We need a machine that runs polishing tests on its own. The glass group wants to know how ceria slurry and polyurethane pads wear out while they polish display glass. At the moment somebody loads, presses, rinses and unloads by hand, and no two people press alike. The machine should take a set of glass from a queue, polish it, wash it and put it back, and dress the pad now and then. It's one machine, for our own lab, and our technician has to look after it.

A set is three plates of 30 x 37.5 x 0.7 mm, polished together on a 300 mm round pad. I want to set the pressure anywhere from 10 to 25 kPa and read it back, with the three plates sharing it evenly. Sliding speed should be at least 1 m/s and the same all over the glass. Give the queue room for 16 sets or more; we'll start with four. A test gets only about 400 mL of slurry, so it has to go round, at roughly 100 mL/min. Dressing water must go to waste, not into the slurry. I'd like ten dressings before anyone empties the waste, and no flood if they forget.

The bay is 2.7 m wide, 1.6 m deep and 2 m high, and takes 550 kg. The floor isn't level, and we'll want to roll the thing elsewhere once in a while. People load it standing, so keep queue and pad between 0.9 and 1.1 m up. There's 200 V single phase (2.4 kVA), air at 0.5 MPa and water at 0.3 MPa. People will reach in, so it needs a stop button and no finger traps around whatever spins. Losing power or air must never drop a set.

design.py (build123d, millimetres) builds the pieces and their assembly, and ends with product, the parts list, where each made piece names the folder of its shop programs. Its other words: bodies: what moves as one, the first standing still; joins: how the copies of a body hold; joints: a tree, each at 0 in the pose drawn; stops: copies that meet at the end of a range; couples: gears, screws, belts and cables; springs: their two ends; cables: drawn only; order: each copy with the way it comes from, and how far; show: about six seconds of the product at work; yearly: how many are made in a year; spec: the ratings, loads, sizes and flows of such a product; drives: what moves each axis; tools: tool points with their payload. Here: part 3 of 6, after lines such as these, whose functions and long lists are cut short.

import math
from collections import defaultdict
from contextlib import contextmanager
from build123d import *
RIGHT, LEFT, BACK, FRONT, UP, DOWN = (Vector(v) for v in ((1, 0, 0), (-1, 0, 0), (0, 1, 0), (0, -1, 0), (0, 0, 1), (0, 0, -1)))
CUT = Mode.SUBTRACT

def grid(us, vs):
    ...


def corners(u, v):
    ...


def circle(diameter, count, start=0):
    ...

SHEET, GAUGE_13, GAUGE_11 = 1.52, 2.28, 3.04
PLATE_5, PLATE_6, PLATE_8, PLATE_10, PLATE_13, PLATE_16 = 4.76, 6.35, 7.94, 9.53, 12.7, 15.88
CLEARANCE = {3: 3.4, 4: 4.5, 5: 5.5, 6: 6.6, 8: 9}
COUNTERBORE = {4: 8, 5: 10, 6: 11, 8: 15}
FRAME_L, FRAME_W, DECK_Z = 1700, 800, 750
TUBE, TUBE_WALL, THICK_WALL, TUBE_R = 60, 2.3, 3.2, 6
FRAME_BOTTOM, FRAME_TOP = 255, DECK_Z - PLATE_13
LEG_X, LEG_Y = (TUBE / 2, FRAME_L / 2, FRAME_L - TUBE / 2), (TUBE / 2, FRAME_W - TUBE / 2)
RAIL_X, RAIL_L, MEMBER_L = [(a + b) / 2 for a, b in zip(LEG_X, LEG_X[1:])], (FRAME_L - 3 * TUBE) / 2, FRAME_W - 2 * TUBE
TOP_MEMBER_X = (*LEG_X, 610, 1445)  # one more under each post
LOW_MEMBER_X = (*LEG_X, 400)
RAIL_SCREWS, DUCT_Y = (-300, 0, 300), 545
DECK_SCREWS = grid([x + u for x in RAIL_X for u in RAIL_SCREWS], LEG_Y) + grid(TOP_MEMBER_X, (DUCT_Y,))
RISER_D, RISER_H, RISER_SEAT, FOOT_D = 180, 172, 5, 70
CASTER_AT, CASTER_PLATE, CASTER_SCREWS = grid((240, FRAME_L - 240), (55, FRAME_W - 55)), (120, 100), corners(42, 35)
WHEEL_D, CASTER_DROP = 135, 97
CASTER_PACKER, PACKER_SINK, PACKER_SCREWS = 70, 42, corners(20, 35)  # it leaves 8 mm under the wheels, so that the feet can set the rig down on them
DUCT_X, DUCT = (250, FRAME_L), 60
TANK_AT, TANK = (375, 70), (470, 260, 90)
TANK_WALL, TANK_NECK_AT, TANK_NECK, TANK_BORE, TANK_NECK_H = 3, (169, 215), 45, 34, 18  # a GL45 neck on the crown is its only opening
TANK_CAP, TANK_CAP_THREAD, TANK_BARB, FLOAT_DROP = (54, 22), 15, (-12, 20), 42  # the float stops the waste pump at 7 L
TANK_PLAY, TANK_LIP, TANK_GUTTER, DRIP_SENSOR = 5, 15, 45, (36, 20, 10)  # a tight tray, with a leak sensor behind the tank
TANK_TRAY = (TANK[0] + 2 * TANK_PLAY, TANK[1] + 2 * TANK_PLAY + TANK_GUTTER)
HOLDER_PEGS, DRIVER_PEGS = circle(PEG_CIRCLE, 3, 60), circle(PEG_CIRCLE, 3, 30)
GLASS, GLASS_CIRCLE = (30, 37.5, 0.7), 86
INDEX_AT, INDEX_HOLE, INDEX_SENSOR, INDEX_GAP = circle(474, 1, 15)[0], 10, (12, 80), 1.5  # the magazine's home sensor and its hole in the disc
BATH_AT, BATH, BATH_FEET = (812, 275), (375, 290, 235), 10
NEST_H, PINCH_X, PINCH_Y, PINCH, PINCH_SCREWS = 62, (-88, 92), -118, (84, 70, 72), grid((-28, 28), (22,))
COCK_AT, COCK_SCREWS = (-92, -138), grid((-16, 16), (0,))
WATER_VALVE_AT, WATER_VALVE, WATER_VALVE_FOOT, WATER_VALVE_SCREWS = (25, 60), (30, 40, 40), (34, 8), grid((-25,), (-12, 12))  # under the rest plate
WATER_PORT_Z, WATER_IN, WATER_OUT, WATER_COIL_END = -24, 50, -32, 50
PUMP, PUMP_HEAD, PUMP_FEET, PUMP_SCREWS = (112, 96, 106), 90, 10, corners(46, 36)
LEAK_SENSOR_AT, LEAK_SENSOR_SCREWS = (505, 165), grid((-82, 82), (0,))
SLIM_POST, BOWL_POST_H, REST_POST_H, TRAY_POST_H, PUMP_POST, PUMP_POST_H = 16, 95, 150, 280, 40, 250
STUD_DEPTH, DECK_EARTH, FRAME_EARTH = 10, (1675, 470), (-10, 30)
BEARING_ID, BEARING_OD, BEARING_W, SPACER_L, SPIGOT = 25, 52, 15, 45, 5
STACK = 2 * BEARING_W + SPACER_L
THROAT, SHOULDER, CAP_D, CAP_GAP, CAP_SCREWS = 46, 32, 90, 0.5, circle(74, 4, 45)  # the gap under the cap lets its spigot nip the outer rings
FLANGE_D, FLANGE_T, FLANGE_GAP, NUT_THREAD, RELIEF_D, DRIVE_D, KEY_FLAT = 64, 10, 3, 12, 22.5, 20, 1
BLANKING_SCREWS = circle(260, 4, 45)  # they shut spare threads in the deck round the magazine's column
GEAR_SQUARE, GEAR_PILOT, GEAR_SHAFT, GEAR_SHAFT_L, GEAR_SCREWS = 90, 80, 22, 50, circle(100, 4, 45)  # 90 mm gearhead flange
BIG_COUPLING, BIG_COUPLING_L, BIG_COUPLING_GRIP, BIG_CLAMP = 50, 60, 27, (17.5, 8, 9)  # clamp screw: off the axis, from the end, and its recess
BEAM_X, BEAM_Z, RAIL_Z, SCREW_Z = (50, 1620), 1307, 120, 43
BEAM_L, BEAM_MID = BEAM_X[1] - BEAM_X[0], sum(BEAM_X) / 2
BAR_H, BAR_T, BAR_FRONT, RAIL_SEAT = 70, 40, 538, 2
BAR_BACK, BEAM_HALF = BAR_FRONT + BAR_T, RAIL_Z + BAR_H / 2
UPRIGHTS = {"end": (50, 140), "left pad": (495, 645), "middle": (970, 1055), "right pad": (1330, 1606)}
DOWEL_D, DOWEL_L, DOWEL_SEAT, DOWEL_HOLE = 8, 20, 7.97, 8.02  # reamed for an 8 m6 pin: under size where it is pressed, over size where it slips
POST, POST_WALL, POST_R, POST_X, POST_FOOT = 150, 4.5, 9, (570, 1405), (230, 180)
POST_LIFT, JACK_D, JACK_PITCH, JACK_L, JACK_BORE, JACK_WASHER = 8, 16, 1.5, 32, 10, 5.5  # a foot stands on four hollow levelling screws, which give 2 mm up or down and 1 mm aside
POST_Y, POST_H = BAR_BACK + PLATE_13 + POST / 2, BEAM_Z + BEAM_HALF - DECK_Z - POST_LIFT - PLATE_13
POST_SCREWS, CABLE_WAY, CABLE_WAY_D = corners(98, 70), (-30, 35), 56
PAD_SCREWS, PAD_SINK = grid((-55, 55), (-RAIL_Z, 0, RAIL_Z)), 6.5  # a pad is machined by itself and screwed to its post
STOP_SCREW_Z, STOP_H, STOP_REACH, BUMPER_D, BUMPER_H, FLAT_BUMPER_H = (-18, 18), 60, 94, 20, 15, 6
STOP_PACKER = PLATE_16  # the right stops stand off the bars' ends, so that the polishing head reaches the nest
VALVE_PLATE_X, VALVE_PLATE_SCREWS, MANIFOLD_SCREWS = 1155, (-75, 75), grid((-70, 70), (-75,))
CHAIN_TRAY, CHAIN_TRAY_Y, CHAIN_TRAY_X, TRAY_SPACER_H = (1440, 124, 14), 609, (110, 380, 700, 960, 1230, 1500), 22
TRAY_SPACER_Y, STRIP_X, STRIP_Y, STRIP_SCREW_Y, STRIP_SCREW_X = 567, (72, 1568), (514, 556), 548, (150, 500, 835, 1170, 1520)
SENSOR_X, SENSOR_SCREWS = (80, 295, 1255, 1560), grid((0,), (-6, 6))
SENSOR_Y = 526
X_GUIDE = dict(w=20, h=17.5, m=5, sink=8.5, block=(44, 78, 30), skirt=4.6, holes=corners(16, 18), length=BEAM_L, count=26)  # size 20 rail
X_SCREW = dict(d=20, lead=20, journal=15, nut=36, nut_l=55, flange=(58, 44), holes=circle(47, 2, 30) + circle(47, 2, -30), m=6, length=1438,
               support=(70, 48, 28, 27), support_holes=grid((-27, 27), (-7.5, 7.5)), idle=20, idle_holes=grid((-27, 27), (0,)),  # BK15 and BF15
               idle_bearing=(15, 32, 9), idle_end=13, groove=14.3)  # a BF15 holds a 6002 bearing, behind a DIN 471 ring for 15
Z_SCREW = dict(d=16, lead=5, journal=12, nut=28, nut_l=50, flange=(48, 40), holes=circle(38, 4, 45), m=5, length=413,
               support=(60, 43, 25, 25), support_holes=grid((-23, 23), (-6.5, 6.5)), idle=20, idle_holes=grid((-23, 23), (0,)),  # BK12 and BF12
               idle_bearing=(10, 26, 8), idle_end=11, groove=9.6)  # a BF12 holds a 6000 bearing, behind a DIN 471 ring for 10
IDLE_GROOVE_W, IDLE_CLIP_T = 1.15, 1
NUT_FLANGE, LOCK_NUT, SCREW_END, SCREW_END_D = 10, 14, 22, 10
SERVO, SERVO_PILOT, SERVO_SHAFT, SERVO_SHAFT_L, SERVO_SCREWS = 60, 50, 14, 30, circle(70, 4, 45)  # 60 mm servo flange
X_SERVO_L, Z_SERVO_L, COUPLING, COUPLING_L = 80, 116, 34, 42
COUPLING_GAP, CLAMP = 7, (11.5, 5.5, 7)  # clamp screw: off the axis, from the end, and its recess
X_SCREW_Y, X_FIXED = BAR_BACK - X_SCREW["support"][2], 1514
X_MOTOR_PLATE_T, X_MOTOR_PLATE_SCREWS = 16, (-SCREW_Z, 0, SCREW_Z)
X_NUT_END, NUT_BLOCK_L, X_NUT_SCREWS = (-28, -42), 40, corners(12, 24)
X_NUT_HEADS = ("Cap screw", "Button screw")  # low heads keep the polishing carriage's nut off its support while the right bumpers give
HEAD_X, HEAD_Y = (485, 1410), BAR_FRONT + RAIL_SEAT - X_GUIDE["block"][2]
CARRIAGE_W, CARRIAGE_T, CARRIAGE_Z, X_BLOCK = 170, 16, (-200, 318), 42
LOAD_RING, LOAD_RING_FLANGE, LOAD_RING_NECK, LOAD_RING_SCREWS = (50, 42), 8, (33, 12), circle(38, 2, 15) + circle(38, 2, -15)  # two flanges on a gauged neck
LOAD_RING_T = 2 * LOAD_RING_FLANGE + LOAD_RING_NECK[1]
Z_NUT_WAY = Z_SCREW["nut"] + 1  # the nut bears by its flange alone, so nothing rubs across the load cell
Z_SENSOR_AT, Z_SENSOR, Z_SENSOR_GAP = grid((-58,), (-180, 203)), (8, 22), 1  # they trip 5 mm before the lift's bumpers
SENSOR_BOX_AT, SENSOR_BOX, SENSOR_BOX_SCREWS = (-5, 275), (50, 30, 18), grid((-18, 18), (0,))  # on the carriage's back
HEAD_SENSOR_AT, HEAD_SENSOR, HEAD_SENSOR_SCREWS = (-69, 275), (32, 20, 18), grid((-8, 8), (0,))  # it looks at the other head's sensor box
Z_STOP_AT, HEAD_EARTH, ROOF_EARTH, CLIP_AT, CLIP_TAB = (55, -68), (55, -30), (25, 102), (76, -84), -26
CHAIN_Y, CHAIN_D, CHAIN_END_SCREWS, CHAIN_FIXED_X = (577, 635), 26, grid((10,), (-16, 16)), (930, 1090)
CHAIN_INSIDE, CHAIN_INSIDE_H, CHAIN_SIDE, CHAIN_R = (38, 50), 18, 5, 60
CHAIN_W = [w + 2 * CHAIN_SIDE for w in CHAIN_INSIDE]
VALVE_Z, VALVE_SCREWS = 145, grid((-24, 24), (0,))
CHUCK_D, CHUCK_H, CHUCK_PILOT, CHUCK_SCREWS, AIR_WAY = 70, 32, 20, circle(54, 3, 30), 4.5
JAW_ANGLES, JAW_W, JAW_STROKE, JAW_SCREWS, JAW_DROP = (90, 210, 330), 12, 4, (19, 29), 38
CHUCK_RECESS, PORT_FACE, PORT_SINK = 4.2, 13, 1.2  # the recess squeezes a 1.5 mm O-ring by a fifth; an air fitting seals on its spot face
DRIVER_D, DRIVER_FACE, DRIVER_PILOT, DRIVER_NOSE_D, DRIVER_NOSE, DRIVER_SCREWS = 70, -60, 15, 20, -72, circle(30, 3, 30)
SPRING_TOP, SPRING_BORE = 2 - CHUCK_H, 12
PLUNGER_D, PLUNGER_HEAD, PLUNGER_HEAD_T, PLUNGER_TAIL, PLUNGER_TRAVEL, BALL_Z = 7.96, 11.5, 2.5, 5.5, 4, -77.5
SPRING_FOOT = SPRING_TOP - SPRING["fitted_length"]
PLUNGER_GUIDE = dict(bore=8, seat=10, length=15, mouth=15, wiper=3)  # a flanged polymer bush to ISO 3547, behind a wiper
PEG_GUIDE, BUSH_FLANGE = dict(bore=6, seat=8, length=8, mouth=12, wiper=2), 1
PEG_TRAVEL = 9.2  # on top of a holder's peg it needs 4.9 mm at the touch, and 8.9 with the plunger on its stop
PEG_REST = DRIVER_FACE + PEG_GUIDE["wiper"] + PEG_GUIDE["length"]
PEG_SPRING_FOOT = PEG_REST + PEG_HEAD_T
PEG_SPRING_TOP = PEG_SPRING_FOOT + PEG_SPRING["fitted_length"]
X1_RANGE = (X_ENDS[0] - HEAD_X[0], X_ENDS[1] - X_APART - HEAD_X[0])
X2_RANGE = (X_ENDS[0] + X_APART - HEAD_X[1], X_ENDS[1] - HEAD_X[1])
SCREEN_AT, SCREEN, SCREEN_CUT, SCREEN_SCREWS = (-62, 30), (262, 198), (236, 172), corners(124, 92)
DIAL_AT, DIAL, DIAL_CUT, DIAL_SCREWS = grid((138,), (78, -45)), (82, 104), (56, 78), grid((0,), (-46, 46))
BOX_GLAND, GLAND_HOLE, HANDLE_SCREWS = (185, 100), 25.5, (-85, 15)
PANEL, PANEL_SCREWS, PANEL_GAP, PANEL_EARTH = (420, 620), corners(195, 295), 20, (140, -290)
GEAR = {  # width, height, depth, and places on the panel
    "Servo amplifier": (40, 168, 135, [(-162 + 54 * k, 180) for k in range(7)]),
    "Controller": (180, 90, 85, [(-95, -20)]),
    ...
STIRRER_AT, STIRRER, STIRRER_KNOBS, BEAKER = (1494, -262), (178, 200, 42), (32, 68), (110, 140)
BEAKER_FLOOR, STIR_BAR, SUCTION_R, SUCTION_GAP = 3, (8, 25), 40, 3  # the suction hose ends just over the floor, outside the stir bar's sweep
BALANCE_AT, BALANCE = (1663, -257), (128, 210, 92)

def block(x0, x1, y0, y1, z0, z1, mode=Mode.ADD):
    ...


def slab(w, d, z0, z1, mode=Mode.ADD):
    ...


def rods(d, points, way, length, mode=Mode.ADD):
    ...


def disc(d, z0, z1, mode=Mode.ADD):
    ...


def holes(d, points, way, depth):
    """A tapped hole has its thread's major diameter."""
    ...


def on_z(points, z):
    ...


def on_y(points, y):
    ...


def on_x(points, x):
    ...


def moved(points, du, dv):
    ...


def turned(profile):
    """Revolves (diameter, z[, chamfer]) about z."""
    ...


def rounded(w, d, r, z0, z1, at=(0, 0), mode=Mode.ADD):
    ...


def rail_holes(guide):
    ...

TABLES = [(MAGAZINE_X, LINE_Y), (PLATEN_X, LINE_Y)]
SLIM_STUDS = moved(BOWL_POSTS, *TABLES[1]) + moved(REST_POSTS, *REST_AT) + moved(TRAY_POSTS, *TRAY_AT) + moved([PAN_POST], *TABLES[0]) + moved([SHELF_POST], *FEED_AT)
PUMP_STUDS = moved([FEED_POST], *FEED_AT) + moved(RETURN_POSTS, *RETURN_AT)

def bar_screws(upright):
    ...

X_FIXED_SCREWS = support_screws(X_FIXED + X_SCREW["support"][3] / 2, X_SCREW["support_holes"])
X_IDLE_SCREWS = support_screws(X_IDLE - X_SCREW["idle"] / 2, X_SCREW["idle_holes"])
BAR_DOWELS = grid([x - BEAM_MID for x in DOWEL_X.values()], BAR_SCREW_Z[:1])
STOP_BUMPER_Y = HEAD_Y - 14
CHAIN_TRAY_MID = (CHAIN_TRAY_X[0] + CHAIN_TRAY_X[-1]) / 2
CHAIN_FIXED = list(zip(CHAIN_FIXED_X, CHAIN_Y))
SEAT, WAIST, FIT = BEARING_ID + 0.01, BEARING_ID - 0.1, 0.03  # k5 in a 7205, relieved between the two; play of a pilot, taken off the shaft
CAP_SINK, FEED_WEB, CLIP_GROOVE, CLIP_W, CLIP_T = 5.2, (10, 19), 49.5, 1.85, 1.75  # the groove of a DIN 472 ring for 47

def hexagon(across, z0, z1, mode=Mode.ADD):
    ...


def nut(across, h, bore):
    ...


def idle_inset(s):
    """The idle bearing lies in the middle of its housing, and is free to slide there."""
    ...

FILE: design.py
def make_load_ring():
    """One flange is screwed to the nut block and the other to the ball nut. Only the gauged neck joins them, so it reads pull and push through zero."""
    (d, flats), (neck, neck_l) = LOAD_RING, LOAD_RING_NECK
    with BuildPart() as p:
        turned([(Z_NUT_WAY, 0), (d, 0), (d, LOAD_RING_FLANGE), (neck, LOAD_RING_FLANGE), (neck, LOAD_RING_FLANGE + neck_l), (d, LOAD_RING_FLANGE + neck_l),
                (d, LOAD_RING_T), (Z_NUT_WAY, LOAD_RING_T)])
        slab(d, flats, 0, LOAD_RING_T, Mode.INTERSECT)
        holes(5, on_z(LOAD_RING_SCREWS, 0), UP, LOAD_RING_FLANGE)
        holes(5, on_z(Z_SCREW["holes"], LOAD_RING_T), DOWN, LOAD_RING_FLANGE)
    return p.part


def coupling(d, length, lower, upper, clamp, side):
    """Two clamp hubs and a spider. The clamp screws lie at x = side * offset, with their heads toward y = -side."""
    offset, from_end, recess = clamp
    turned([(lower, 0), (d, 0, 0.5), (d, 0.4 * length), (d - 2, 0.4 * length), (d - 2, 0.6 * length), (d, 0.6 * length), (d, length, 0.5),
            (upper, length), (upper, length / 2), (lower, length / 2)])
    holes(recess, on_y(grid((side * offset,), (from_end, length - from_end)), -side * d / 2), BACK * side, d / 2 - recess)


def make_servo_coupling():
    with BuildPart() as p:
        coupling(COUPLING, COUPLING_L, SCREW_END_D, SERVO_SHAFT, CLAMP, 1)
    return p.part


COUPLING_SCREW_Z = 12


def make_gear_coupling():
    with BuildPart() as p:
        coupling(BIG_COUPLING, BIG_COUPLING_L, DRIVE_D, GEAR_SHAFT, BIG_CLAMP, -1)
        holes(6, [(0, 0, COUPLING_SCREW_Z)], RIGHT, BIG_COUPLING / 2)
        block(0, GEAR_SHAFT / 2 + 2.8, -3.01, 3.01, BIG_COUPLING_L / 2, BIG_COUPLING_L, CUT)  # DIN 6885 keyway, 6 wide
    return p.part


def servo_case(length, z0=0):
    """A 60 mm servo behind its flange at z0, with the encoder cap and the plugs at +y."""
    rounded(SERVO, SERVO, 4, z0 - length + 20, z0)
    rounded(SERVO - 4, SERVO - 4, 8, z0 - length, z0 - length + 20)
    holes(12, on_z(SERVO_SCREWS, z0 - 8), DOWN, length)
    block(-12, 12, 0, SERVO / 2 + 12, z0 - length + 24, z0 - length + 44)
    block(-10, 10, 0, SERVO / 2 + 8, z0 - length + 3, z0 - length + 17)


def servo(length):
    with BuildPart() as p:
        servo_case(length)
        disc(SERVO_PILOT - FIT, 0, 3)
        holes(CLEARANCE[5], on_z(SERVO_SCREWS, 0), DOWN, 8)
        disc(SERVO_SHAFT + 0.1, -50, 3, CUT)
        disc(30.1, -45.05, -9.95, CUT)
    return p.part


def make_x_servo():
    return servo(X_SERVO_L)


def make_z_servo():
    return servo(Z_SERVO_L)


def make_servo_rotor():
    with BuildPart() as p:
        disc(SERVO_SHAFT, -49, SERVO_SHAFT_L)
        disc(30, -45, -10)
    return p.part


def gear_room():
    disc(GEAR_PILOT - FIT, 0, 6)
    disc(GEAR_SHAFT + 0.1, -40, 6, CUT)
    disc(50.1, -35.05, -4.95, CUT)


def make_gear_output():
    with BuildPart() as p:
        disc(GEAR_SHAFT, -39, GEAR_SHAFT_L)
        disc(50, -35, -5)
        block(0, GEAR_SHAFT / 2 + 2.5, -3, 3, 16, GEAR_SHAFT_L - 2)  # DIN 6885 key, 6 x 6
    return p.part


TABLE_GEAR_L, TABLE_SERVO_L, SPINDLE_MOTOR_L = 175, 96, 170


def make_table_gearhead():
    with BuildPart() as p:
        rounded(GEAR_SQUARE, GEAR_SQUARE, 6, -135, 0)
        rounded(SERVO + 4, SERVO + 4, 4, -TABLE_GEAR_L, -135)
        holes(24, on_z([(1.1 * u, 1.1 * v) for u, v in GEAR_SCREWS], -10), DOWN, 125)
        holes(CLEARANCE[6], on_z(GEAR_SCREWS, 0), DOWN, 10)
        gear_room()
    return p.part


def make_table_servo():
    with BuildPart() as p:
        servo_case(TABLE_SERVO_L)
    return p.part


def make_spindle_motor():
    with BuildPart() as p:
        rounded(GEAR_SQUARE, GEAR_SQUARE, 8, -52, 0)
        rounded(GEAR_SQUARE, GEAR_SQUARE, 20, -SPINDLE_MOTOR_L + 8, -52)
        rounded(GEAR_SQUARE - 4, GEAR_SQUARE - 4, 20, -SPINDLE_MOTOR_L, -SPINDLE_MOTOR_L + 8)
        holes(6, on_z(GEAR_SCREWS, 0), DOWN, 14)
        gear_room()
    return p.part


def make_spindle_plug():
    with BuildPart() as p:
        rounded(30, 44, 5, 0, 14)
    return p.part


def make_chuck_body():
    """z = 0 is its seat. Each jaw runs in a T-slot whose ends are its stops; its face has a pilot and threads for a pressure piece."""
    with BuildPart() as p:
        turned([(0, -CHUCK_H), (CHUCK_D, -CHUCK_H, 1), (CHUCK_D, 0, 1), (CHUCK_PILOT, 0), (CHUCK_PILOT, -CHUCK_RECESS), (AIR_WAY, -CHUCK_RECESS), (AIR_WAY, -10), (0, -10)])
        holes(CLEARANCE[5], on_z(CHUCK_SCREWS, 0), DOWN, CHUCK_H)
        holes(COUNTERBORE[5], on_z(CHUCK_SCREWS, -CHUCK_H), UP, 5.5)
        disc(DRIVER_PILOT, -CHUCK_H, SPRING_TOP, CUT)
        holes(5, on_z(DRIVER_SCREWS, -CHUCK_H), UP, 10)
        for a in JAW_ANGLES:
            with Locations(Rot(0, 0, a)):
                block(13 - JAW_STROKE, CHUCK_D, -JAW_W / 2 - 0.04, JAW_W / 2 + 0.04, -CHUCK_H, -26, CUT)
                block(15 - JAW_STROKE, 32, -8.04, 8.04, -26.04, -19.96, CUT)
    return p.part


def make_chuck_jaw():
    with BuildPart() as p:
        block(14, 34, -JAW_W / 2, JAW_W / 2, -JAW_DROP, -26.1)
        block(15, 32, -JAW_W / 2, JAW_W / 2, -26.1, -26)
        block(15, 32, -8, 8, -26, -20)
        holes(4, on_z(grid(JAW_SCREWS, (0,)), -JAW_DROP), UP, 10)
    return p.part


def make_chuck_valve():
    with BuildPart() as p:
        rounded(124, 66, 4, 0, 14)
        rounded(36, 50, 4, 14, 52)
        block(-60, -32, -22, 22, 14, 40)
        block(32, 60, -22, 22, 14, 40)
        disc(26, 52, 60)
        holes(CLEARANCE[4], on_z(VALVE_SCREWS, 0), UP, 14)
    return p.part


FITTING_L = 18


def make_air_fitting():
    with BuildPart() as p:
        disc(6, -5, 0)
        disc(9.5, 0, 0.6)  # its sealing ring
        hexagon(10, 0.6, 5.6)
        disc(10.5, 5.6, FITTING_L)
        disc(3, -5, FITTING_L, CUT)
    return p.part


def make_bumper(h=BUMPER_H):
    with BuildPart() as p:
        turned([(0, -6), (6, -6, 0.5), (6, 0), (BUMPER_D, 0), (BUMPER_D, h, 2), (0, h)])
    return p.part


def make_flat_bumper():
    return make_bumper(FLAT_BUMPER_H)


def make_cable_clip():
    with BuildPart() as p:
        rods(28, [(0, -7, 14)], BACK, 14)
        block(CLIP_TAB - 6, 8, -7, 7, 0, 3)
        holes(24, [(0, -7, 14)], BACK, 14)
        holes(CLEARANCE[5], [(CLIP_TAB, 0, 0)], UP, 3)
    return p.part


def make_limit_sensor():
    with BuildPart() as p:
        block(-14, 14, -12, 12, 0, 16)
        holes(CLEARANCE[3], on_z(SENSOR_SCREWS, 0), UP, 16)
    return p.part


def barrel_sensor(d, length):
    """z = 0 is its sensing face."""
    with BuildPart() as p:
        turned([(0, -length), (d, -length, 0.5), (d, 0, 0.3), (0, 0)])
    return p.part


def make_lift_sensor():
    return barrel_sensor(*Z_SENSOR)


def make_index_sensor():
    return barrel_sensor(*INDEX_SENSOR)


def make_lift_sensor_nut():
    return nut(13, 4, Z_SENSOR[0])

def make_index_sensor_nut():
    return nut(17, 4, INDEX_SENSOR[0])


def sensor_case(size, m, screws):
    with BuildPart() as p:
        rounded(*size[:2], 2, 0, size[2])
        holes(CLEARANCE[m], on_z(screws, 0), UP, size[2])
    return p.part


def make_sensor_box():
    return sensor_case(SENSOR_BOX, 4, SENSOR_BOX_SCREWS)


def make_head_sensor():
    return sensor_case(HEAD_SENSOR, 3, HEAD_SENSOR_SCREWS)


def make_valve_manifold():
    with BuildPart() as p:
        block(-80, 80, -100, -48, 0, 16)
        with Locations(*grid((-45, -15, 15, 45), (-74,))):
            block(-12, 12, -26, 26, 16, 50)
        holes(CLEARANCE[4], on_z(MANIFOLD_SCREWS, 0), UP, 16)
    return p.part


CHAIN_MIDDLE = CHAIN_D / 2 + 4.5


def make_chain_end(k=0):
    half, way = CHAIN_W[k] / 2, CHAIN_INSIDE[k] / 2
    with BuildPart() as p:
        block(-20, 20, -half, half, 0, 4)
        block(-20, 0, -half, half, 0, CHAIN_MIDDLE + CHAIN_D / 2)
        block(-20, 0, -way, way, CHAIN_MIDDLE - CHAIN_INSIDE_H / 2, CHAIN_MIDDLE + CHAIN_INSIDE_H / 2, CUT)
        holes(CLEARANCE[4], on_z(CHAIN_END_SCREWS, 0), UP, 4)
    return p.part


def make_wide_chain_end():
    return make_chain_end(1)


def make_wiring_duct():
    length = DUCT_X[1] - DUCT_X[0]
    with BuildPart() as p:
        block(0, length, -DUCT / 2, DUCT / 2, 0, DUCT - 2)
        block(0, length, -DUCT / 2 + 2, DUCT / 2 - 2, 2, DUCT, CUT)
        with Locations((length / 2, 0, 30)), GridLocations(25, 0, length // 25 - 1, 1):
            Box(12, DUCT, 38, mode=CUT)
        for s in (-1, 1):
            block(0, length, s * DUCT / 2, s * (DUCT / 2 - 0.7), DUCT - 7, DUCT - 5, CUT)
        holes(CLEARANCE[6], [(x - DUCT_X[0], 0, 0) for x in LOW_MEMBER_X[1:]], UP, 2)
    return p.part


def make_duct_lid():
    length = DUCT_X[1] - DUCT_X[0]
    with BuildPart() as p:
        block(0, length, -DUCT / 2 - 1.5, DUCT / 2 + 1.5, -5, 2)
        block(0, length, -DUCT / 2, DUCT / 2, -5, 0, CUT)
        for s in (-1, 1):
            block(0, length, s * DUCT / 2, s * (DUCT / 2 - 0.5), -4.8, -3.2)
    return p.part


def make_waste_tank():
    w, d, h = TANK
    neck = on_z([TANK_NECK_AT], h + TANK_NECK_H)
    with BuildPart() as p:
        with BuildSketch(Plane.XZ):
            with BuildLine():
                Polyline((0, 0.75 * h), (0, 0), (w, 0), (w, 0.35 * h))
                ThreePointArc((0, 0.75 * h), (0.36 * w, h), (w, 0.35 * h))
            make_face()
        extrude(amount=-d)
        fillet(p.edges(), 12)
        offset(amount=-TANK_WALL, mode=CUT)
        rods(TANK_NECK, neck, DOWN, TANK_NECK_H + TANK_WALL / 2)
        holes(TANK_BORE, neck, DOWN, TANK_NECK_H + 2 * TANK_WALL)
    return p.part


def make_tank_cap():
    """z = 0 lies on the tank's neck. The hose's barb and the vent both end above the highest level; the float hangs between them."""
    (d, h), (x, barb) = TANK_CAP, TANK_BARB
    top = h - TANK_CAP_THREAD
    with BuildPart() as p:
        turned([(0, 0), (TANK_NECK, 0), (TANK_NECK, -TANK_CAP_THREAD), (d, -TANK_CAP_THREAD), (d, top, 2), (0, top)])
        rods(8, [(x, 0, top)], UP, barb)
        rods(12, [(-x, 0, top)], UP, barb / 2)
        holes(5, on_z(grid((x, -x), (0,)), 0), UP, top + barb)
        disc(8, -FLOAT_DROP, top + 6)
        disc(22, -FLOAT_DROP, 14 - FLOAT_DROP)
    return p.part


def make_drip_sensor():
    with BuildPart() as p:
        rounded(*DRIP_SENSOR[:2], 3, 0, DRIP_SENSOR[2])
    return p.part


BATH_WELL = (BATH[0] - 50, BATH[1] - 50, 150)


def make_bath():
    w, d, h = BATH
    with BuildPart() as p:
        rounded(w, d, 6, BATH_FEET, BATH_FEET + h - 14)
        rounded(w + 8, d + 8, 12, BATH_FEET + h - 14, BATH_FEET + h)
        rounded(*BATH_WELL[:2], 25, BATH_FEET + h - BATH_WELL[2], BATH_FEET + h, mode=CUT)
        rods(30, on_z(corners(w / 2 - 30, d / 2 - 30), 0), UP, BATH_FEET)
    return p.part


def make_bath_panel():
    with BuildPart() as p:
        rounded(122, 120, 6, 0, 4)
        for y, h in ((34, 16), (-4, 24)):
            rounded(86, h, 2, 2, 4, (0, y), CUT)
    return p.part


def make_bath_display():
    with BuildPart() as p:
        rounded(86, 16, 2, 0, 2.5)
    return p.part


def make_bath_keys():
    with BuildPart() as p:
        rounded(86, 24, 2, 0, 2)
        rods(15, on_z(grid((-28, 0, 28), (0,)), 2), UP, 2)
    return p.part


def make_bath_tap():
    with BuildPart() as p:
        disc(26, 0, 40)
        disc(14, 40, 56)
        block(-4, 4, 0, 48, 14, 28)
    return p.part


def front_cover(w, d, z0, z1):
    """The seam of a case's front plate, and its four screw heads."""
    y = 6 - d / 2
    for x0, x1, low, high in ((-w / 2, 1 - w / 2, z0, z1), (w / 2 - 1, w / 2, z0, z1), (-w / 2, w / 2, z1 - 1, z1)):
        block(x0, x1, y, y + 1, low, high, CUT)
    heads = grid((9 - w / 2, w / 2 - 9), (z0 + 9, z1 - 9))
    rods(7, on_y(heads, -d / 2), FRONT, 2)
    holes(3, on_y(heads, -d / 2 - 2), BACK, 1.5)


def make_pump_case():
    w, d, h = PUMP
    with BuildPart() as p:
        rounded(w, d, 4, PUMP_FEET, PUMP_FEET + h)
        rods(14, on_z(PUMP_SCREWS, 0), UP, PUMP_FEET)
        holes(4, on_z(PUMP_SCREWS, 0), UP, 10)
        front_cover(w, d, PUMP_FEET, PUMP_FEET + h)
    return p.part


def make_pump_head():
    with BuildPart() as p:
        turned([(0, 0), (PUMP_HEAD, 0), (PUMP_HEAD, 30, 4), (58, 30), (58, 22), (0, 22)])
        rods(12, on_y(grid((-22, 22), (14,)), 0), FRONT, PUMP_HEAD / 2 + 8)
    return p.part


def make_pump_cover():
    with BuildPart() as p:
        turned([(0, 22), (58, 22), (58, 36, 3), (24, 36), (24, 28), (0, 28)])
        rods(12, on_z(circle(41, 3, 90), 36), UP, 3)
    return p.part


def make_pinch_valve():
    w, d, h = PINCH
    with BuildPart() as p:
        rounded(w, d, 4, 0, h)
        rods(26, [(0, 0, h)], UP, 10)
        holes(4, on_z(PINCH_SCREWS, 0), UP, 10)
        front_cover(w, d, 0, h)
    return p.part


def make_drain_cock():
    with BuildPart() as p:
        block(-24, 24, -11, 11, -8, 0)
        block(-10, 10, -11, 11, -34, -8)
        rods(26, [(-26, 0, -38)], RIGHT, 52)
        holes(CLEARANCE[4], on_z(COCK_SCREWS, 0), DOWN, 8)
        holes(9, on_z(COCK_SCREWS, -8), DOWN, 50)
        rods(10, [(0, 0, -38)], FRONT, 20)
    return p.part


def make_cock_handle():
    with BuildPart() as p:
        block(-62, 8, -26, -20, -44, -32)
    return p.part


def make_water_valve():
    """Its inlet, with the flow regulator, faces the rear, and its coil lies to the right."""
    (w, d, h), (reach, t) = WATER_VALVE, WATER_VALVE_FOOT
    with BuildPart() as p:
        slab(w, d, -h, 0)
        block(-reach, 0, -d / 2, d / 2, -t, 0)
        rods(18, [(0, WATER_OUT, WATER_PORT_Z)], BACK, WATER_IN - WATER_OUT)
        rods(28, [(0, 0, WATER_PORT_Z)], RIGHT, WATER_COIL_END)
        holes(CLEARANCE[4], on_z(WATER_VALVE_SCREWS, 0), DOWN, t)
    return p.part


def make_slurry_filter():
    """With its clip for a 40 mm post."""
    with BuildPart() as p:
        disc(PUMP_POST + 6, -10, 10)
        block(-8, 8, -PUMP_POST, 0, -10, 10)
        rods(42, [(-10, -PUMP_POST - 8, 0)], RIGHT, 70)
        disc(PUMP_POST, -10, 10, CUT)
    return p.part


def make_leak_sensor():
    with BuildPart() as p:
        rounded(150, 70, 8, 0, 24)
        rounded(180, 24, 4, 0, 3)
        holes(CLEARANCE[5], on_z(LEAK_SENSOR_SCREWS, 0), UP, 3)
    return p.part


def panel_unit(size, cut, depth, screws):
    """z = 0 is the panel's face; the body goes through the cut-out."""
    rounded(*size, 4, 0, 9)
    rounded(cut[0] - 1, cut[1] - 1, 2, -depth, 0)
    holes(4, on_z(screws, 0), UP, 7)


def make_touch_panel():
    with BuildPart() as p:
        panel_unit(SCREEN, SCREEN_CUT, 48, SCREEN_SCREWS)
        slab(206, 150, 7, 9, CUT)
    return p.part


def make_touch_screen():
    with BuildPart() as p:
        slab(206, 150, 7, 8)
    return p.part


def make_speed_dial():
    with BuildPart() as p:
        panel_unit(DIAL, DIAL_CUT, 90, DIAL_SCREWS)
        block(-28, 28, 8, 34, 7.5, 9, CUT)
        for s in (-1, 1):
            block(s * 22, s * 42, -53, -4, 2, 9, CUT)
        rods(34, [(0, -24, 9)], UP, 16)
    return p.part


def make_speed_display():
    with BuildPart() as p:
        block(-28, 28, 8, 34, 7.5, 9)
    return p.part


def pilot_device(cap, h):
    disc(22, -14, 0)
    disc(20, -48, -14)
    disc(30, 0, 6)
    disc(22, 6, h - 6)
    turned([(0, h - 8), (cap, h - 8), (cap, h, 3), (0, h)])


def make_start_button():
    with BuildPart() as p:
        pilot_device(26, 15)
    return p.part


def make_selector():
    with BuildPart() as p:
        pilot_device(26, 15)
        slab(7, 28, 13, 28)
    return p.part


def make_stop_button():
    with BuildPart() as p:
        pilot_device(42, 32)
    return p.part


def make_main_switch():
    """z = 0 is the panel's outer face."""
    with BuildPart() as p:
        slab(45, 45, -SHEET - 50, -SHEET)
        disc(22, -SHEET, 8)
    return p.part


def make_switch_handle():
    with BuildPart() as p:
        disc(48, 0, 11)
        disc(22, 0, 9, CUT)
        slab(9, 44, 11, 28)
    return p.part


def make_button_nut():
    return nut(27, 5, 22)


def make_cable_bush():
    with BuildPart() as p:
        turned([(CABLE_WAY_D - 5, -2 * PLATE_13), (CABLE_WAY_D, -2 * PLATE_13, 1), (CABLE_WAY_D, 0), (CABLE_WAY_D + 6, 0), (CABLE_WAY_D + 6, 3, 1), (CABLE_WAY_D - 5, 3, 1.5)])
    return p.part


def gland(bore):
    with BuildPart() as p:
        disc(25, -9, 0)
        hexagon(30, 0, 6)
        turned([(0, 6), (28, 6), (28, 26, 4), (0, 26)])
        disc(bore, -9, 26, CUT)
    return p.part


def make_gland():
    return gland(17)


def make_multiple_gland():
    # Its insert has a hole for each cable; they are drawn as one
    return gland(17)


def make_cord_grip():
    return gland(12.2)


def make_gland_nut():
    return nut(30, 5, 25)


def make_box_handle():
    a, b = HANDLE_SCREWS
    with BuildPart() as p:
        rods(10, on_z(grid((0,), (a, b)), 0), UP, 22)
        rods(12, [(0, a - 8, 22)], BACK, b - a + 16)
        holes(4, on_z(grid((0,), (a, b)), 0), UP, 9)
    return p.part


def make_panel_pillar():
    with BuildPart() as p:
        hexagon(13, 0, PANEL_GAP)
        disc(6, 0, PANEL_GAP, CUT)
    return p.part


def make_control_gear(name):
    w, h, d, _ = GEAR[name]
    with BuildPart() as p:
        slab(w, h, 0, d - 12)
        slab(w - 4, 0.6 * h, d - 12, d)
        slab(20, h + 24, 0, 3)
        holes(CLEARANCE[4], on_z(grid((0,), (-h / 2 - 6, h / 2 + 6)), 0), UP, 3)
    return p.part


def make_stirrer():
    w, d, h = STIRRER
    with BuildPart() as p:
        rounded(w, d, 6, 0, h)
        rods(140, [(0, 10, h)], UP, 3)
        rods(6, on_y(grid(STIRRER_KNOBS, (h / 2,)), -d / 2), FRONT, 8)
    return p.part


def make_stirrer_knob():
    with BuildPart() as p:
        disc(22, 0, 12)
        disc(6, 0, 8, CUT)
    return p.part


def make_stirrer_display():
    with BuildPart() as p:
        rounded(44, 14, 2, 0, 1.5)
    return p.part


def make_beaker():
    d, h = BEAKER
    with BuildPart() as p:
        turned([(0, 0), (d, 0, 5), (d, h - 6), (d + 8, h), (d + 3, h), (d - 5, h - 6), (d - 5, BEAKER_FLOOR, 4), (0, BEAKER_FLOOR)])
    return p.part


def make_stir_bar():
    across, length = STIR_BAR
    with BuildPart() as p:
        with BuildSketch(Plane.YZ), Locations((0, across / 2)):
            RegularPolygon(across / 2, 8, major_radius=False, rotation=22.5)
        extrude(amount=length / 2, both=True)
    return p.part


def make_balance():
    w, d, h = BALANCE
    with BuildPart() as p:
        rounded(w, d, 6, 0, h)
        disc(30, h, h + 10)
    return p.part


def make_balance_display():
    with BuildPart() as p:
        rounded(BALANCE[0] - 18, BALANCE[2] - 22, 3, 0, 2)
    return p.part


def make_balance_pan():
    with BuildPart() as p:
        turned([(0, 0), (150, 0), (180, 16), (176, 17), (148, 3), (0, 3)])
        with Locations((0, 0, 3)), PolarLocations(52, 12):  # ribs
            Box(30, 7, 5)
        turned([(46, 3), (58, 3), (58, 5.5, 1), (46, 5.5, 1)])
    return p.part


def make_mains_plug():
    with BuildPart() as p:
        rounded(60, 40, 10, 0, 36)
        rods(5, on_x(grid((-10, 10), (14,)) + [(0, 26)], 30), RIGHT, 18)
    return p.part


def make_earth_lug():
    with BuildPart() as p:
        disc(11, 0, 1)
        block(0, 12, -2.5, 2.5, 0, 1)
        rods(5.5, [(10, 0, 2.75)], RIGHT, 10)
        disc(5.3, 0, 1, CUT)
    return p.part


def make_air_coupler():
    with BuildPart() as p:
        hexagon(19, 0, 14)
        disc(18, 14, 40)
        disc(11, 40, 58)
    return p.part


def make_glass_plate():
    with BuildPart() as p:
        slab(*GLASS[:2], -GLASS[2], 0)
    return p.part


# ======================================================== Where each copy stands, and the order of assembly

places, bodies, joins, steps, hardware = defaultdict(list), defaultdict(list, frame=[]), [], [[]], {}


def at(point, z=UP, x=None):
    return Location(Plane(origin=point, x_dir=x, z_dir=z))


def add(piece, spots, body="frame"):
    """Copies of a piece at points or locations; gives their names."""
    names = []
    for spot in spots:
        places[piece].append(spot if isinstance(spot, Location) else Location(Vector(spot)))
        names.append(f"{piece}-{len(places[piece])}")
    bodies[body] += names
    return names


def put(names, side, travel=60):
    steps[-1].append({"put": names, "from": list(side), "travel": travel})
    return names


def fit(piece, spots, side, body="frame", travel=60):
    return put(add(piece, spots, body), side, travel)


@contextmanager
def group(name, side, travel):
    steps.append([])
    yield
    inner = steps.pop()
    steps[-1].append({"group": name, "steps": inner})
    put(["@" + name], side, travel)


def join(how, these, those):
    """Each of these to the one of those, or pair by pair."""
    joins.extend([a, b, how] for a, b in zip(these, those * len(these) if len(those) == 1 else those))


STANDARD = {"Cap screw": "ISO4762", "Button screw": "ISO7380", "Sunk screw": "ISO10642", "Set screw": "ISO4026", "Stud": "ROD"}


def screws(m, length, points, way, body="frame", kind="Cap screw", origin=Vector(), travel=0):
    """Screws whose shanks point along way; travel is the way beyond their own length."""
    piece = f"{kind} M{m}x{length}"
    hardware[piece] = {"bought": f"{STANDARD[kind]} M{m}x{length}", "finish": "stainless steel"}
    return fit(piece, [at(origin + Vector(p), -way) for p in points], -way, body, length + 2 + travel)


def posts(piece, points):
    for point in on_z(points, DECK_Z):
        fit(piece, [point], UP, travel=20)


def earth(spot, body="frame", travel=0):
    out = spot.z_axis.direction
    fit("Earth lug", [spot], out, body)
    fit("Toothed washer", [spot * Pos(0, 0, 1)], out, body)
    screws(5, 10, [(spot * Pos(0, 0, 1.6)).position], -out, body, "Button screw", travel=travel)


def earth_through(spot):
    """On thin sheet: a screw from outside and a nut."""
    inward = spot.z_axis.direction
    screws(5, 10, [(spot * Pos(0, 0, -SHEET)).position], inward, kind="Button screw")
    for piece, z in (("Earth lug", 0), ("Toothed washer", 1), ("Earth nut", 1.6)):
        fit(piece, [spot * Pos(0, 0, z)], inward, travel=12)


def clinch(points, way, sheet):
    """way: from the sheet's face toward the nut."""
    join("press", fit("Clinch nut", [at(p, way) for p in points], way, travel=10), sheet)


def chain_end(k, point, t, body="frame"):
    spots = on_z(moved(CHAIN_END_SCREWS, point[0], point[1]), point[2])
    fit(("Chain end", "Wide chain end")[k], [point], UP, body)
    screws(4, 14, spots, DOWN, body, origin=UP * 4)
    fit("Stop nut", [at(p + DOWN * t, DOWN) for p in spots], DOWN, body, 12)


# ---- Frame
risers = fit("Riser", on_z(grid(LEG_X, LEG_Y), 0), UP)
LOW_Z, TOP_Z, FOOT_PLATE_Z, CASTER_Z, rivets = FRAME_BOTTOM + TUBE / 2, FRAME_TOP - TUBE / 2, FRAME_BOTTOM - PLATE_16, FRAME_BOTTOM - PLATE_13, []
with group("frame", UP, 30):
    legs = fit("Leg", on_z(grid(LEG_X, LEG_Y), (FRAME_BOTTOM + FRAME_TOP) / 2), UP)
    for rail_piece, member_x, z, side in (("Top rail", TOP_MEMBER_X, TOP_Z, UP), ("Low rail", LOW_MEMBER_X, LOW_Z, DOWN)):
        rails = fit(rail_piece, [at(p, RIGHT, UP) for p in on_z(grid(RAIL_X, LEG_Y), z)], side, travel=80)
        join("weld", rails, legs[:4])
        join("weld", rails, legs[2:])
        for k, x in enumerate(member_x):
            member = fit("Cross member", [at((x, FRAME_W / 2, z), BACK, UP)], side, travel=80)
            join("weld", legs[2 * k:2 * k + 2] if x in LEG_X else rails[:2] if x < FRAME_L / 2 else rails[2:], member)
            if z == TOP_Z or x != LEG_X[0]:
                rivets.append((Vector(x, DUCT_Y, z + TUBE / 2), member))
        if z == TOP_Z:
            rivets += [(Vector(x + u, y, FRAME_TOP), [rail]) for (x, y), rail in zip(grid(RAIL_X, LEG_Y), rails) for u in RAIL_SCREWS]
    join("weld", fit("Foot plate", on_z(grid(LEG_X, LEG_Y), FOOT_PLATE_Z), DOWN), legs)
    join("weld", fit("Caster plate", on_z(CASTER_AT, CASTER_Z), DOWN), rails)
    with group("tank tray", UP, 60):
        o = Vector(TANK_AT[0] + TANK[0] / 2, TANK_AT[1] + (TANK[1] + TANK_GUTTER) / 2, FRAME_BOTTOM + TUBE)
        tank_tray = fit("Tank tray", [o], UP)
        for side, across in ((LEFT, FRONT), (RIGHT, BACK)):
            join("weld", fit("Tray end", [at(o + side * (TANK_TRAY[0] / 2), side, across)], side, travel=20), tank_tray)
    join("weld", ["Cross member-7", "Cross member-9"], tank_tray)
    for point, tube in rivets:
        join("crimp", fit("Rivet nut", [point], UP, travel=20), tube)
    FRAME_EARTH_AT = Pos(*moved([FRAME_EARTH], *CASTER_AT[2])[0], FRAME_BOTTOM)
    earth(FRAME_EARTH_AT, travel=TUBE)
    with group("feet", DOWN, 60):
        feet = fit("Levelling foot", on_z(grid(LEG_X, LEG_Y), RISER_H - RISER_SEAT), UP)
        fit("Foot nut", on_z(grid(LEG_X, LEG_Y), FOOT_PLATE_Z - 14.8), UP, travel=80)
    PACKER_Z = CASTER_Z - CASTER_PACKER
    fit("Caster packer", on_z(CASTER_AT, PACKER_Z), DOWN)
    screws(8, 40, on_z([q for c in CASTER_AT for q in moved(PACKER_SCREWS, *c)], PACKER_Z + PACKER_SINK), UP, travel=PACKER_SINK)
    for x, y in CASTER_AT:
        axle = at((x, y, PACKER_Z - CASTER_DROP), BACK)
        put(add("Caster fork", [(x, y, PACKER_Z)]) + add("Caster hub", [axle]) + add("Caster tyre", [axle]), DOWN, 30)
    screws(8, 16, on_z([q for c in CASTER_AT for q in moved(CASTER_SCREWS, *c)], PACKER_Z - 4), UP)
join("rests", feet, risers)

duct = fit("Wiring duct", [(DUCT_X[0], DUCT_Y, FRAME_BOTTOM + TUBE)], UP)
screws(6, 16, on_z(grid(LOW_MEMBER_X[1:], (DUCT_Y,)), FRAME_BOTTOM + TUBE + 2), DOWN, kind="Button screw")
join("snap", fit("Duct lid", [(DUCT_X[0], DUCT_Y, FRAME_BOTTOM + TUBE + DUCT - 2)], UP), duct)
TANK_Z = FRAME_BOTTOM + TUBE + SHEET
TANK_CAP_AT = Vector(*moved([TANK_NECK_AT], *TANK_AT)[0], TANK_Z + TANK[2] + TANK_NECK_H)
DRIP_SENSOR_AT = Vector(TANK_CAP_AT.X, TANK_AT[1] + TANK[1] + TANK_GUTTER / 2, TANK_Z)
join("glue", fit("Drip sensor", [DRIP_SENSOR_AT], UP), tank_tray)
join("rests", fit("Waste tank", [(*TANK_AT, TANK_Z)], UP), tank_tray)
fit("Tank cap", [TANK_CAP_AT], UP)
fit("Deck", [(0, 0, FRAME_TOP)], UP)
screws(6, 25, on_z(DECK_SCREWS, DECK_Z), DOWN, kind="Sunk screw")
screws(6, 20, on_z(SLIM_STUDS, DECK_Z + STUD_DEPTH), DOWN, kind="Stud")
screws(8, 25, on_z(PUMP_STUDS, DECK_Z + 14), DOWN, kind="Stud")
screws(6, 12, on_z(moved(BLANKING_SCREWS, *TABLES[0]), DECK_Z), DOWN, kind="Button screw")

# ---- Posts and beam
for x, pad in zip(POST_X, ("Left pad", "Right pad")):
    jacks, foot_top, pad_screws = moved(POST_SCREWS, x, POST_Y), DECK_Z + POST_LIFT + PLATE_13, moved(PAD_SCREWS, x, BEAM_Z)
    fit("Spherical washer", on_z(jacks, DECK_Z), UP)
    with group(pad.lower() + " post", UP, 30):
        foot = fit("Post foot", [(x, POST_Y, DECK_Z + POST_LIFT)], UP)
        tube = fit("Post", [(x, POST_Y, foot_top + POST_H / 2)], UP)
        cap = fit("Post cap", [(x, POST_Y, BEAM_Z + BEAM_HALF)], UP)
        join("weld", foot + cap, tube)
        join("crimp", fit("Rivet nut", [at(spot, FRONT) for spot in on_y(pad_screws, POST_Y - POST / 2)], FRONT, travel=20), tube)
        fit("Jack screw", on_z(jacks, DECK_Z + JACK_WASHER), UP)
        fit("Jack nut", on_z(jacks, foot_top), UP)
    fit("Spherical washer", on_z(jacks, DECK_Z + JACK_WASHER + JACK_L), UP)
    screws(8, 55, on_z(jacks, DECK_Z + 2 * JACK_WASHER + JACK_L), DOWN)
    fit(pad, [(UPRIGHTS[pad.lower()][0], BAR_BACK, BEAM_Z)], FRONT)
    screws(6, 20, on_y(pad_screws, BAR_BACK + PAD_SINK), BACK)
    way = Vector(x + CABLE_WAY[0], POST_Y + CABLE_WAY[1])
    join("press", fit("Cable bush", [way + UP * (BEAM_Z + BEAM_HALF + PLATE_5)], UP, travel=30), cap)
    join("press", fit("Cable bush", [at(way + UP * FRAME_TOP, DOWN)], DOWN, travel=100), ["Deck-1"])
# The levelling screws take out what the welds have drawn: they are set until both pads are plumb and in one plane, to 0.05 mm on a straightedge, and the bars'
# dowels slip in. They are locked once the chucks run level over the platen's middle; a twelfth of a turn tilts a post by 0.05 degrees.
BEAM, BEAM_TOP = Vector(0, 0, BEAM_Z), BEAM_Z + BEAM_HALF
for piece, z in (("Lower bar", BEAM_Z - RAIL_Z), ("Upper bar", BEAM_Z + RAIL_Z)):
    with group(piece.lower(), FRONT, 60):
        bar = fit(piece, [(BEAM_MID, BAR_FRONT, z)], FRONT)
        join("press", fit("Dowel", [at(spot, BACK) for spot in on_y(moved(BAR_DOWELS, BEAM_MID, z), BAR_BACK - DOWEL_L / 2)], BACK, travel=20), bar)
screws(8, 40, on_y(bar_screws("left pad") + bar_screws("right pad"), BAR_FRONT + 12), BACK, origin=BEAM)
for name in ("end", "middle"):
    fit(f"{name.capitalize()} upright", [(UPRIGHTS[name][0], BAR_BACK, BEAM_Z)], BACK)
    screws(8, 40, on_y(bar_screws(name), BAR_FRONT + 12), BACK, origin=BEAM)
RAIL_Y = BAR_FRONT + RAIL_SEAT
fit("X rail", [at((BEAM_MID, RAIL_Y, BEAM_Z + z), FRONT, UP) for z in (-RAIL_Z, RAIL_Z)], FRONT)
screws(5, 20, on_y(grid([BEAM_MID + u for u in rail_holes(X_GUIDE)], (-RAIL_Z, RAIL_Z)), RAIL_Y - X_GUIDE["h"] + X_GUIDE["sink"]), BACK, origin=BEAM)
HEADS = ("transfer", "polishing")
for head, x, side in zip(HEADS, HEAD_X, (LEFT, RIGHT)):
    fit("X block", [at((x + u, RAIL_Y, BEAM_Z + z), FRONT, UP) for u, z in corners(X_BLOCK, RAIL_Z)], side, head + " carriage", 560)

valve_plate = at((VALVE_PLATE_X, BAR_BACK, BEAM_Z + RAIL_Z), BACK, LEFT)
fit("Valve plate", [valve_plate], BACK)
screws(5, 12, on_y(moved(grid(VALVE_PLATE_SCREWS, (-20,)), VALVE_PLATE_X, BEAM_Z + RAIL_Z), BAR_BACK + PLATE_5), FRONT)
fit("Valve manifold", [valve_plate * Pos(0, 0, PLATE_5)], BACK)
screws(4, 20, on_y(moved(MANIFOLD_SCREWS, VALVE_PLATE_X, BEAM_Z + RAIL_Z), BAR_BACK + PLATE_5 + 16), FRONT)

drives, joints, couples, stops, springs = [], [], [], [], []


def joint(name, kind, on, moves, point, axis, span=None, **more):
    joints.append({"name": name, "type": kind, "on": on, "moves": moves, "at": list(point), "axis": list(axis), **({"range": list(span)} if span else {}), **more})


def screw_drive(axis, s, shoulder, seat, fixed, moving, block_place, load_ring=False, nut_screw="Cap screw"):
    """Builds a ball screw with its nut, supports and coupling on the bench. seat: how far along it the nut block's face lies."""
    along, rotor = shoulder.z_axis.direction, moving + " screw"
    nut_at = seat + LOAD_RING_T * load_ring
    with group(rotor, FRONT, 90):
        fit(f"{axis} nut block", [block_place], along, moving)
        if load_ring:
            fit("Load ring", [shoulder * Pos(0, 0, seat)], along, moving)
            screws(5, 45, [(shoulder * Pos(p)).position for p in on_z(LOAD_RING_SCREWS, seat - NUT_BLOCK_L)], along, moving)
        pair = put(add(f"{axis} screw", [shoulder], rotor) + add(f"{axis} nut", [shoulder * Pos(0, 0, nut_at)], moving), along, s["length"] + seat + 80)
        screws(s["m"], 16 if load_ring else 20, [(shoulder * Pos(p)).position for p in on_z(s["holes"], nut_at + NUT_FLANGE)], -along, moving, nut_screw)
        put(add(f"{axis} fixed support", [shoulder], fixed) + add(f"{axis} fixed race", [shoulder], rotor), along, 80)
        idle = shoulder * Pos(0, 0, -s["length"] - s["idle"])
        idle_unit = put(add(f"{axis} idle support", [idle], fixed) + add(f"{axis} idle race", [idle * Pos(0, 0, idle_inset(s))], rotor), -along, 40)
        join("snap", fit(f"{axis} idle clip", [idle * Pos(0, 0, idle_inset(s) - IDLE_CLIP_T)], -along, rotor, 15), pair[:1])
        hub = fit("Servo coupling", [shoulder * Pos(0, 0, s["support"][3] + LOCK_NUT + COUPLING_GAP)], along, rotor, 30)
    join("press", idle_unit[1:], pair[:1])
    join("clamp", hub, pair[:1])
    joint(rotor, "hinge", fixed, rotor, shoulder.position, along)
    return pair, hub


def servo_drive(name, axis, s, face, fixed, moving, pair, hub, rated, speed):
    """A 200 W servo, 0.64 N m rated and 1.9 at peak, on a screw of 90% efficiency."""
    out = face.z_axis.direction
    motor = put(add(f"{axis} servo", [face], fixed) + add(f"{axis} servo rotor", [face], moving + " screw"), -out, 50)
    screws(5, 20, [(face * Pos(p)).position for p in on_z(SERVO_SCREWS, -8)], out, fixed)
    join("clamp", hub, motor[1:])
    couples.append({"follows": moving + " screw", "drive": name, "ratio": -360 / s["lead"], "between": pair, "unit": True})
    drives.append({"joint": name, "by": motor, "rated": rated, "peak": 3 * rated, "speed": speed, "brake": axis == "Z"})


x_drives = []
for head, x, z, end, kind in zip(HEADS, HEAD_X, (-SCREW_Z, SCREW_Z), X_NUT_END, X_NUT_HEADS):
    shoulder = at((X_FIXED, X_SCREW_Y, BEAM_Z + z), RIGHT, DOWN)
    x_drives.append(screw_drive("X", X_SCREW, shoulder, x + end - X_FIXED, "frame", head + " carriage", (x + end, X_SCREW_Y, BEAM_Z + z), nut_screw=kind))
screws(5, 50, on_y(X_FIXED_SCREWS + X_IDLE_SCREWS, BAR_BACK - X_SCREW["support"][1] + 10), BACK, origin=BEAM)
fit("X motor plate", [(BEAM_X[1], X_SCREW_Y, BEAM_Z)], RIGHT)
screws(6, 20, on_x(grid((BAR_BACK + PLATE_13 / 2,), X_MOTOR_PLATE_SCREWS), BEAM_X[1] - 6.5), LEFT, origin=BEAM)
for k, (head, z, span) in enumerate(zip(HEADS, (-SCREW_Z, SCREW_Z), (X1_RANGE, X2_RANGE))):
    parked = ({"x2": X2_RANGE[1]}, {"x1": X1_RANGE[0]})[k]  # the heads share the rails: one has its whole range with the other at its end
    joint(f"x{k + 1}", "slide", "frame", head + " carriage", (HEAD_X[k], HEAD_Y, BEAM_Z), RIGHT, span, after=parked)
    servo_drive(f"x{k + 1}", "X", X_SCREW, at((BEAM_X[1], X_SCREW_Y, BEAM_Z + z), LEFT, UP), "frame", head + " carriage", *x_drives[k], 180, 200)

fit("Stop packer", [at((BEAM_X[1], BAR_FRONT + BAR_T / 2, BEAM_Z + z), RIGHT, BACK) for z in (-RAIL_Z, RAIL_Z)], RIGHT)
for x, side, bumper, length in ((BEAM_X[0], LEFT, "Bumper", 16), (BEAM_X[1] + STOP_PACKER, RIGHT, "Flat bumper", 35)):
    fit("End stop", [at((x - PLATE_8 * (side == LEFT), BAR_FRONT + BAR_T / 2, BEAM_Z + z), RIGHT, BACK) for z in (-RAIL_Z, RAIL_Z)], side)
    screws(6, length, on_x(grid((BAR_FRONT + BAR_T / 2,), [z + v for z in (-RAIL_Z, RAIL_Z) for v in STOP_SCREW_Z]), x + PLATE_8 * side.X), -side, origin=BEAM)
    fit(bumper, [at((x, STOP_BUMPER_Y, BEAM_Z + z), -side) for z in (-RAIL_Z, RAIL_Z)], -side, travel=12)

fit("Sensor strip", [(BEAM_MID, SENSOR_Y, BEAM_TOP)], UP)
screws(4, 10, on_z(grid(STRIP_SCREW_X, (STRIP_SCREW_Y,)), BEAM_TOP + GAUGE_11), DOWN)
fit("Limit sensor", on_z(grid(SENSOR_X, (SENSOR_Y,)), BEAM_TOP + GAUGE_11), UP)
screws(3, 20, on_z([q for x in SENSOR_X for q in moved(SENSOR_SCREWS, x, SENSOR_Y)], BEAM_TOP + GAUGE_11 + 16), DOWN)
CHAIN_FLOOR = BEAM_TOP + TRAY_SPACER_H + GAUGE_13
fit("Tray spacer", on_z(grid(CHAIN_TRAY_X, (TRAY_SPACER_Y,)), BEAM_TOP), UP)
with group("chain tray", UP, 40):
    fit("Chain tray", [(CHAIN_TRAY_MID, CHAIN_TRAY_Y, BEAM_TOP + TRAY_SPACER_H)], UP)
    for k, (x, y) in enumerate(CHAIN_FIXED):
        chain_end(k, (x, y, CHAIN_FLOOR), GAUGE_13)
screws(6, 35, on_z(grid(CHAIN_TRAY_X, (TRAY_SPACER_Y,)), CHAIN_FLOOR), DOWN, kind="Button screw")

# ---- Spindles
def cartridge(face, cap_piece, cap_h, seals, shaft_piece, end, fixed, rotor):
    """Cap, bearings, spacers and lock nut go on the shaft in the open; then all slides into the housing, whose open face is given.
    seals: for each its height and that of its circlip, the outer one last."""
    out = face.z_axis.direction
    level = lambda z: [face * Pos(0, 0, z)]
    way = 20 - end

    def bearing(z):
        rings = put(add("Bearing inner ring", level(z), rotor) + add("Bearing outer ring", level(z), fixed), -out, way)
        join("press", rings[:1], spindle)

    with group(rotor + " cartridge", out, way):
        spindle = fit(shaft_piece, level(0), out, rotor)
        with group(rotor + " cap", -out, way + cap_h):
            cap = fit(cap_piece, level(0), out, fixed)
            for (z, clip), side in zip(seals[::-1], (out, -out)):
                join("press", fit("Lip seal", level(z), side, fixed, 20), cap)
                if clip:
                    join("snap", fit("Circlip", level(clip), side, fixed, 15), cap)
        bearing(-SPIGOT - BEARING_W)
        fit("Inner spacer", level(-SPIGOT - BEARING_W - SPACER_L), -out, rotor, way)
        fit("Outer spacer", level(-SPIGOT - BEARING_W - SPACER_L), -out, fixed, way)
        bearing(-SPIGOT - STACK)
        fit("Lock nut", [face * Pos(0, 0, -SPIGOT - STACK) * Rot(180, 0, 0)], -out, rotor, way - STACK)
    screws(5, 12 if cap_h < 10 else 35, [(face * Pos(p)).position for p in on_z(CAP_SCREWS, cap_h - CAP_SINK)], -out, fixed)
    return spindle


def couple_to(face, end, spindle, rotor):
    """The coupling on a shaft's end, with its set screw on the flat."""
    seat = face * Pos(0, 0, end + BIG_COUPLING_GRIP) * Rot(180, 0, 0)
    hub = fit("Gear coupling", [seat], seat.z_axis.direction, rotor, 32)
    screws(6, 16, [(seat * Pos(BIG_COUPLING / 2, 0, COUPLING_SCREW_Z)).position], -seat.x_axis.direction, rotor, "Set screw")
    return hub


# ---- Floating drive
def chuck_drive(seat, chuck):
    """Built on the bench, with grease in each bush and between its wiper's lips."""
    def sprung(body, pin, spring, spot, foot, top, travel, rests_on, stops_on):
        joint(body, "slide", "spindle", body, seat + (*spot, DRIVER_FACE), UP, (0, travel))
        stops.extend({"joint": body, "at": z, "between": pin + stop} for z, stop in ((0, rests_on), (travel, stops_on)))
        springs.append({"copy": spring[0], "from": [body, list(seat + (*spot, foot))], "to": ["spindle", list(seat + (*spot, top))]})

    with group("floating drive", DOWN, 40):
        driver = fit("Driver", [seat], UP, "spindle")
        join("press", fit("Plunger bush", [seat + (0, 0, DRIVER_NOSE + PLUNGER_GUIDE["wiper"])], DOWN, "spindle", 20), driver)
        plunger = fit("Plunger", [seat + (0, 0, BALL_Z)], UP, "plunger")
        join("press", fit("Plunger wiper", [seat + (0, 0, DRIVER_NOSE)], DOWN, "spindle", 15), driver)
        spring = fit("Load spring", [seat + (0, 0, SPRING_FOOT)], UP, "spindle", 30)
        sprung("plunger", plunger, spring, (0, 0), SPRING_FOOT, SPRING_TOP, PLUNGER_TRAVEL, driver, chuck)
        for n, spot in enumerate(DRIVER_PEGS, 1):
            with group(f"peg {n} in its bush", DOWN, 30):
                guide = fit("Peg bush", [seat + (*spot, DRIVER_FACE + PEG_GUIDE["wiper"])], UP, "spindle")
                peg = fit("Sprung peg", [seat + (*spot, PEG_REST)], UP, f"peg {n}", 25)
                spring = fit("Peg spring", [seat + (*spot, PEG_SPRING_FOOT)], UP, "spindle", 10)
            join("press", guide + fit("Peg wiper", [seat + (*spot, DRIVER_FACE)], DOWN, "spindle", 15), driver)
            sprung(f"peg {n}", peg, spring, spot, PEG_SPRING_FOOT, PEG_SPRING_TOP, PEG_TRAVEL, guide, driver)
    screws(5, 35, on_z(DRIVER_SCREWS, DRIVER_FACE), UP, "spindle", origin=seat)


# ---- Heads
tool_points = []
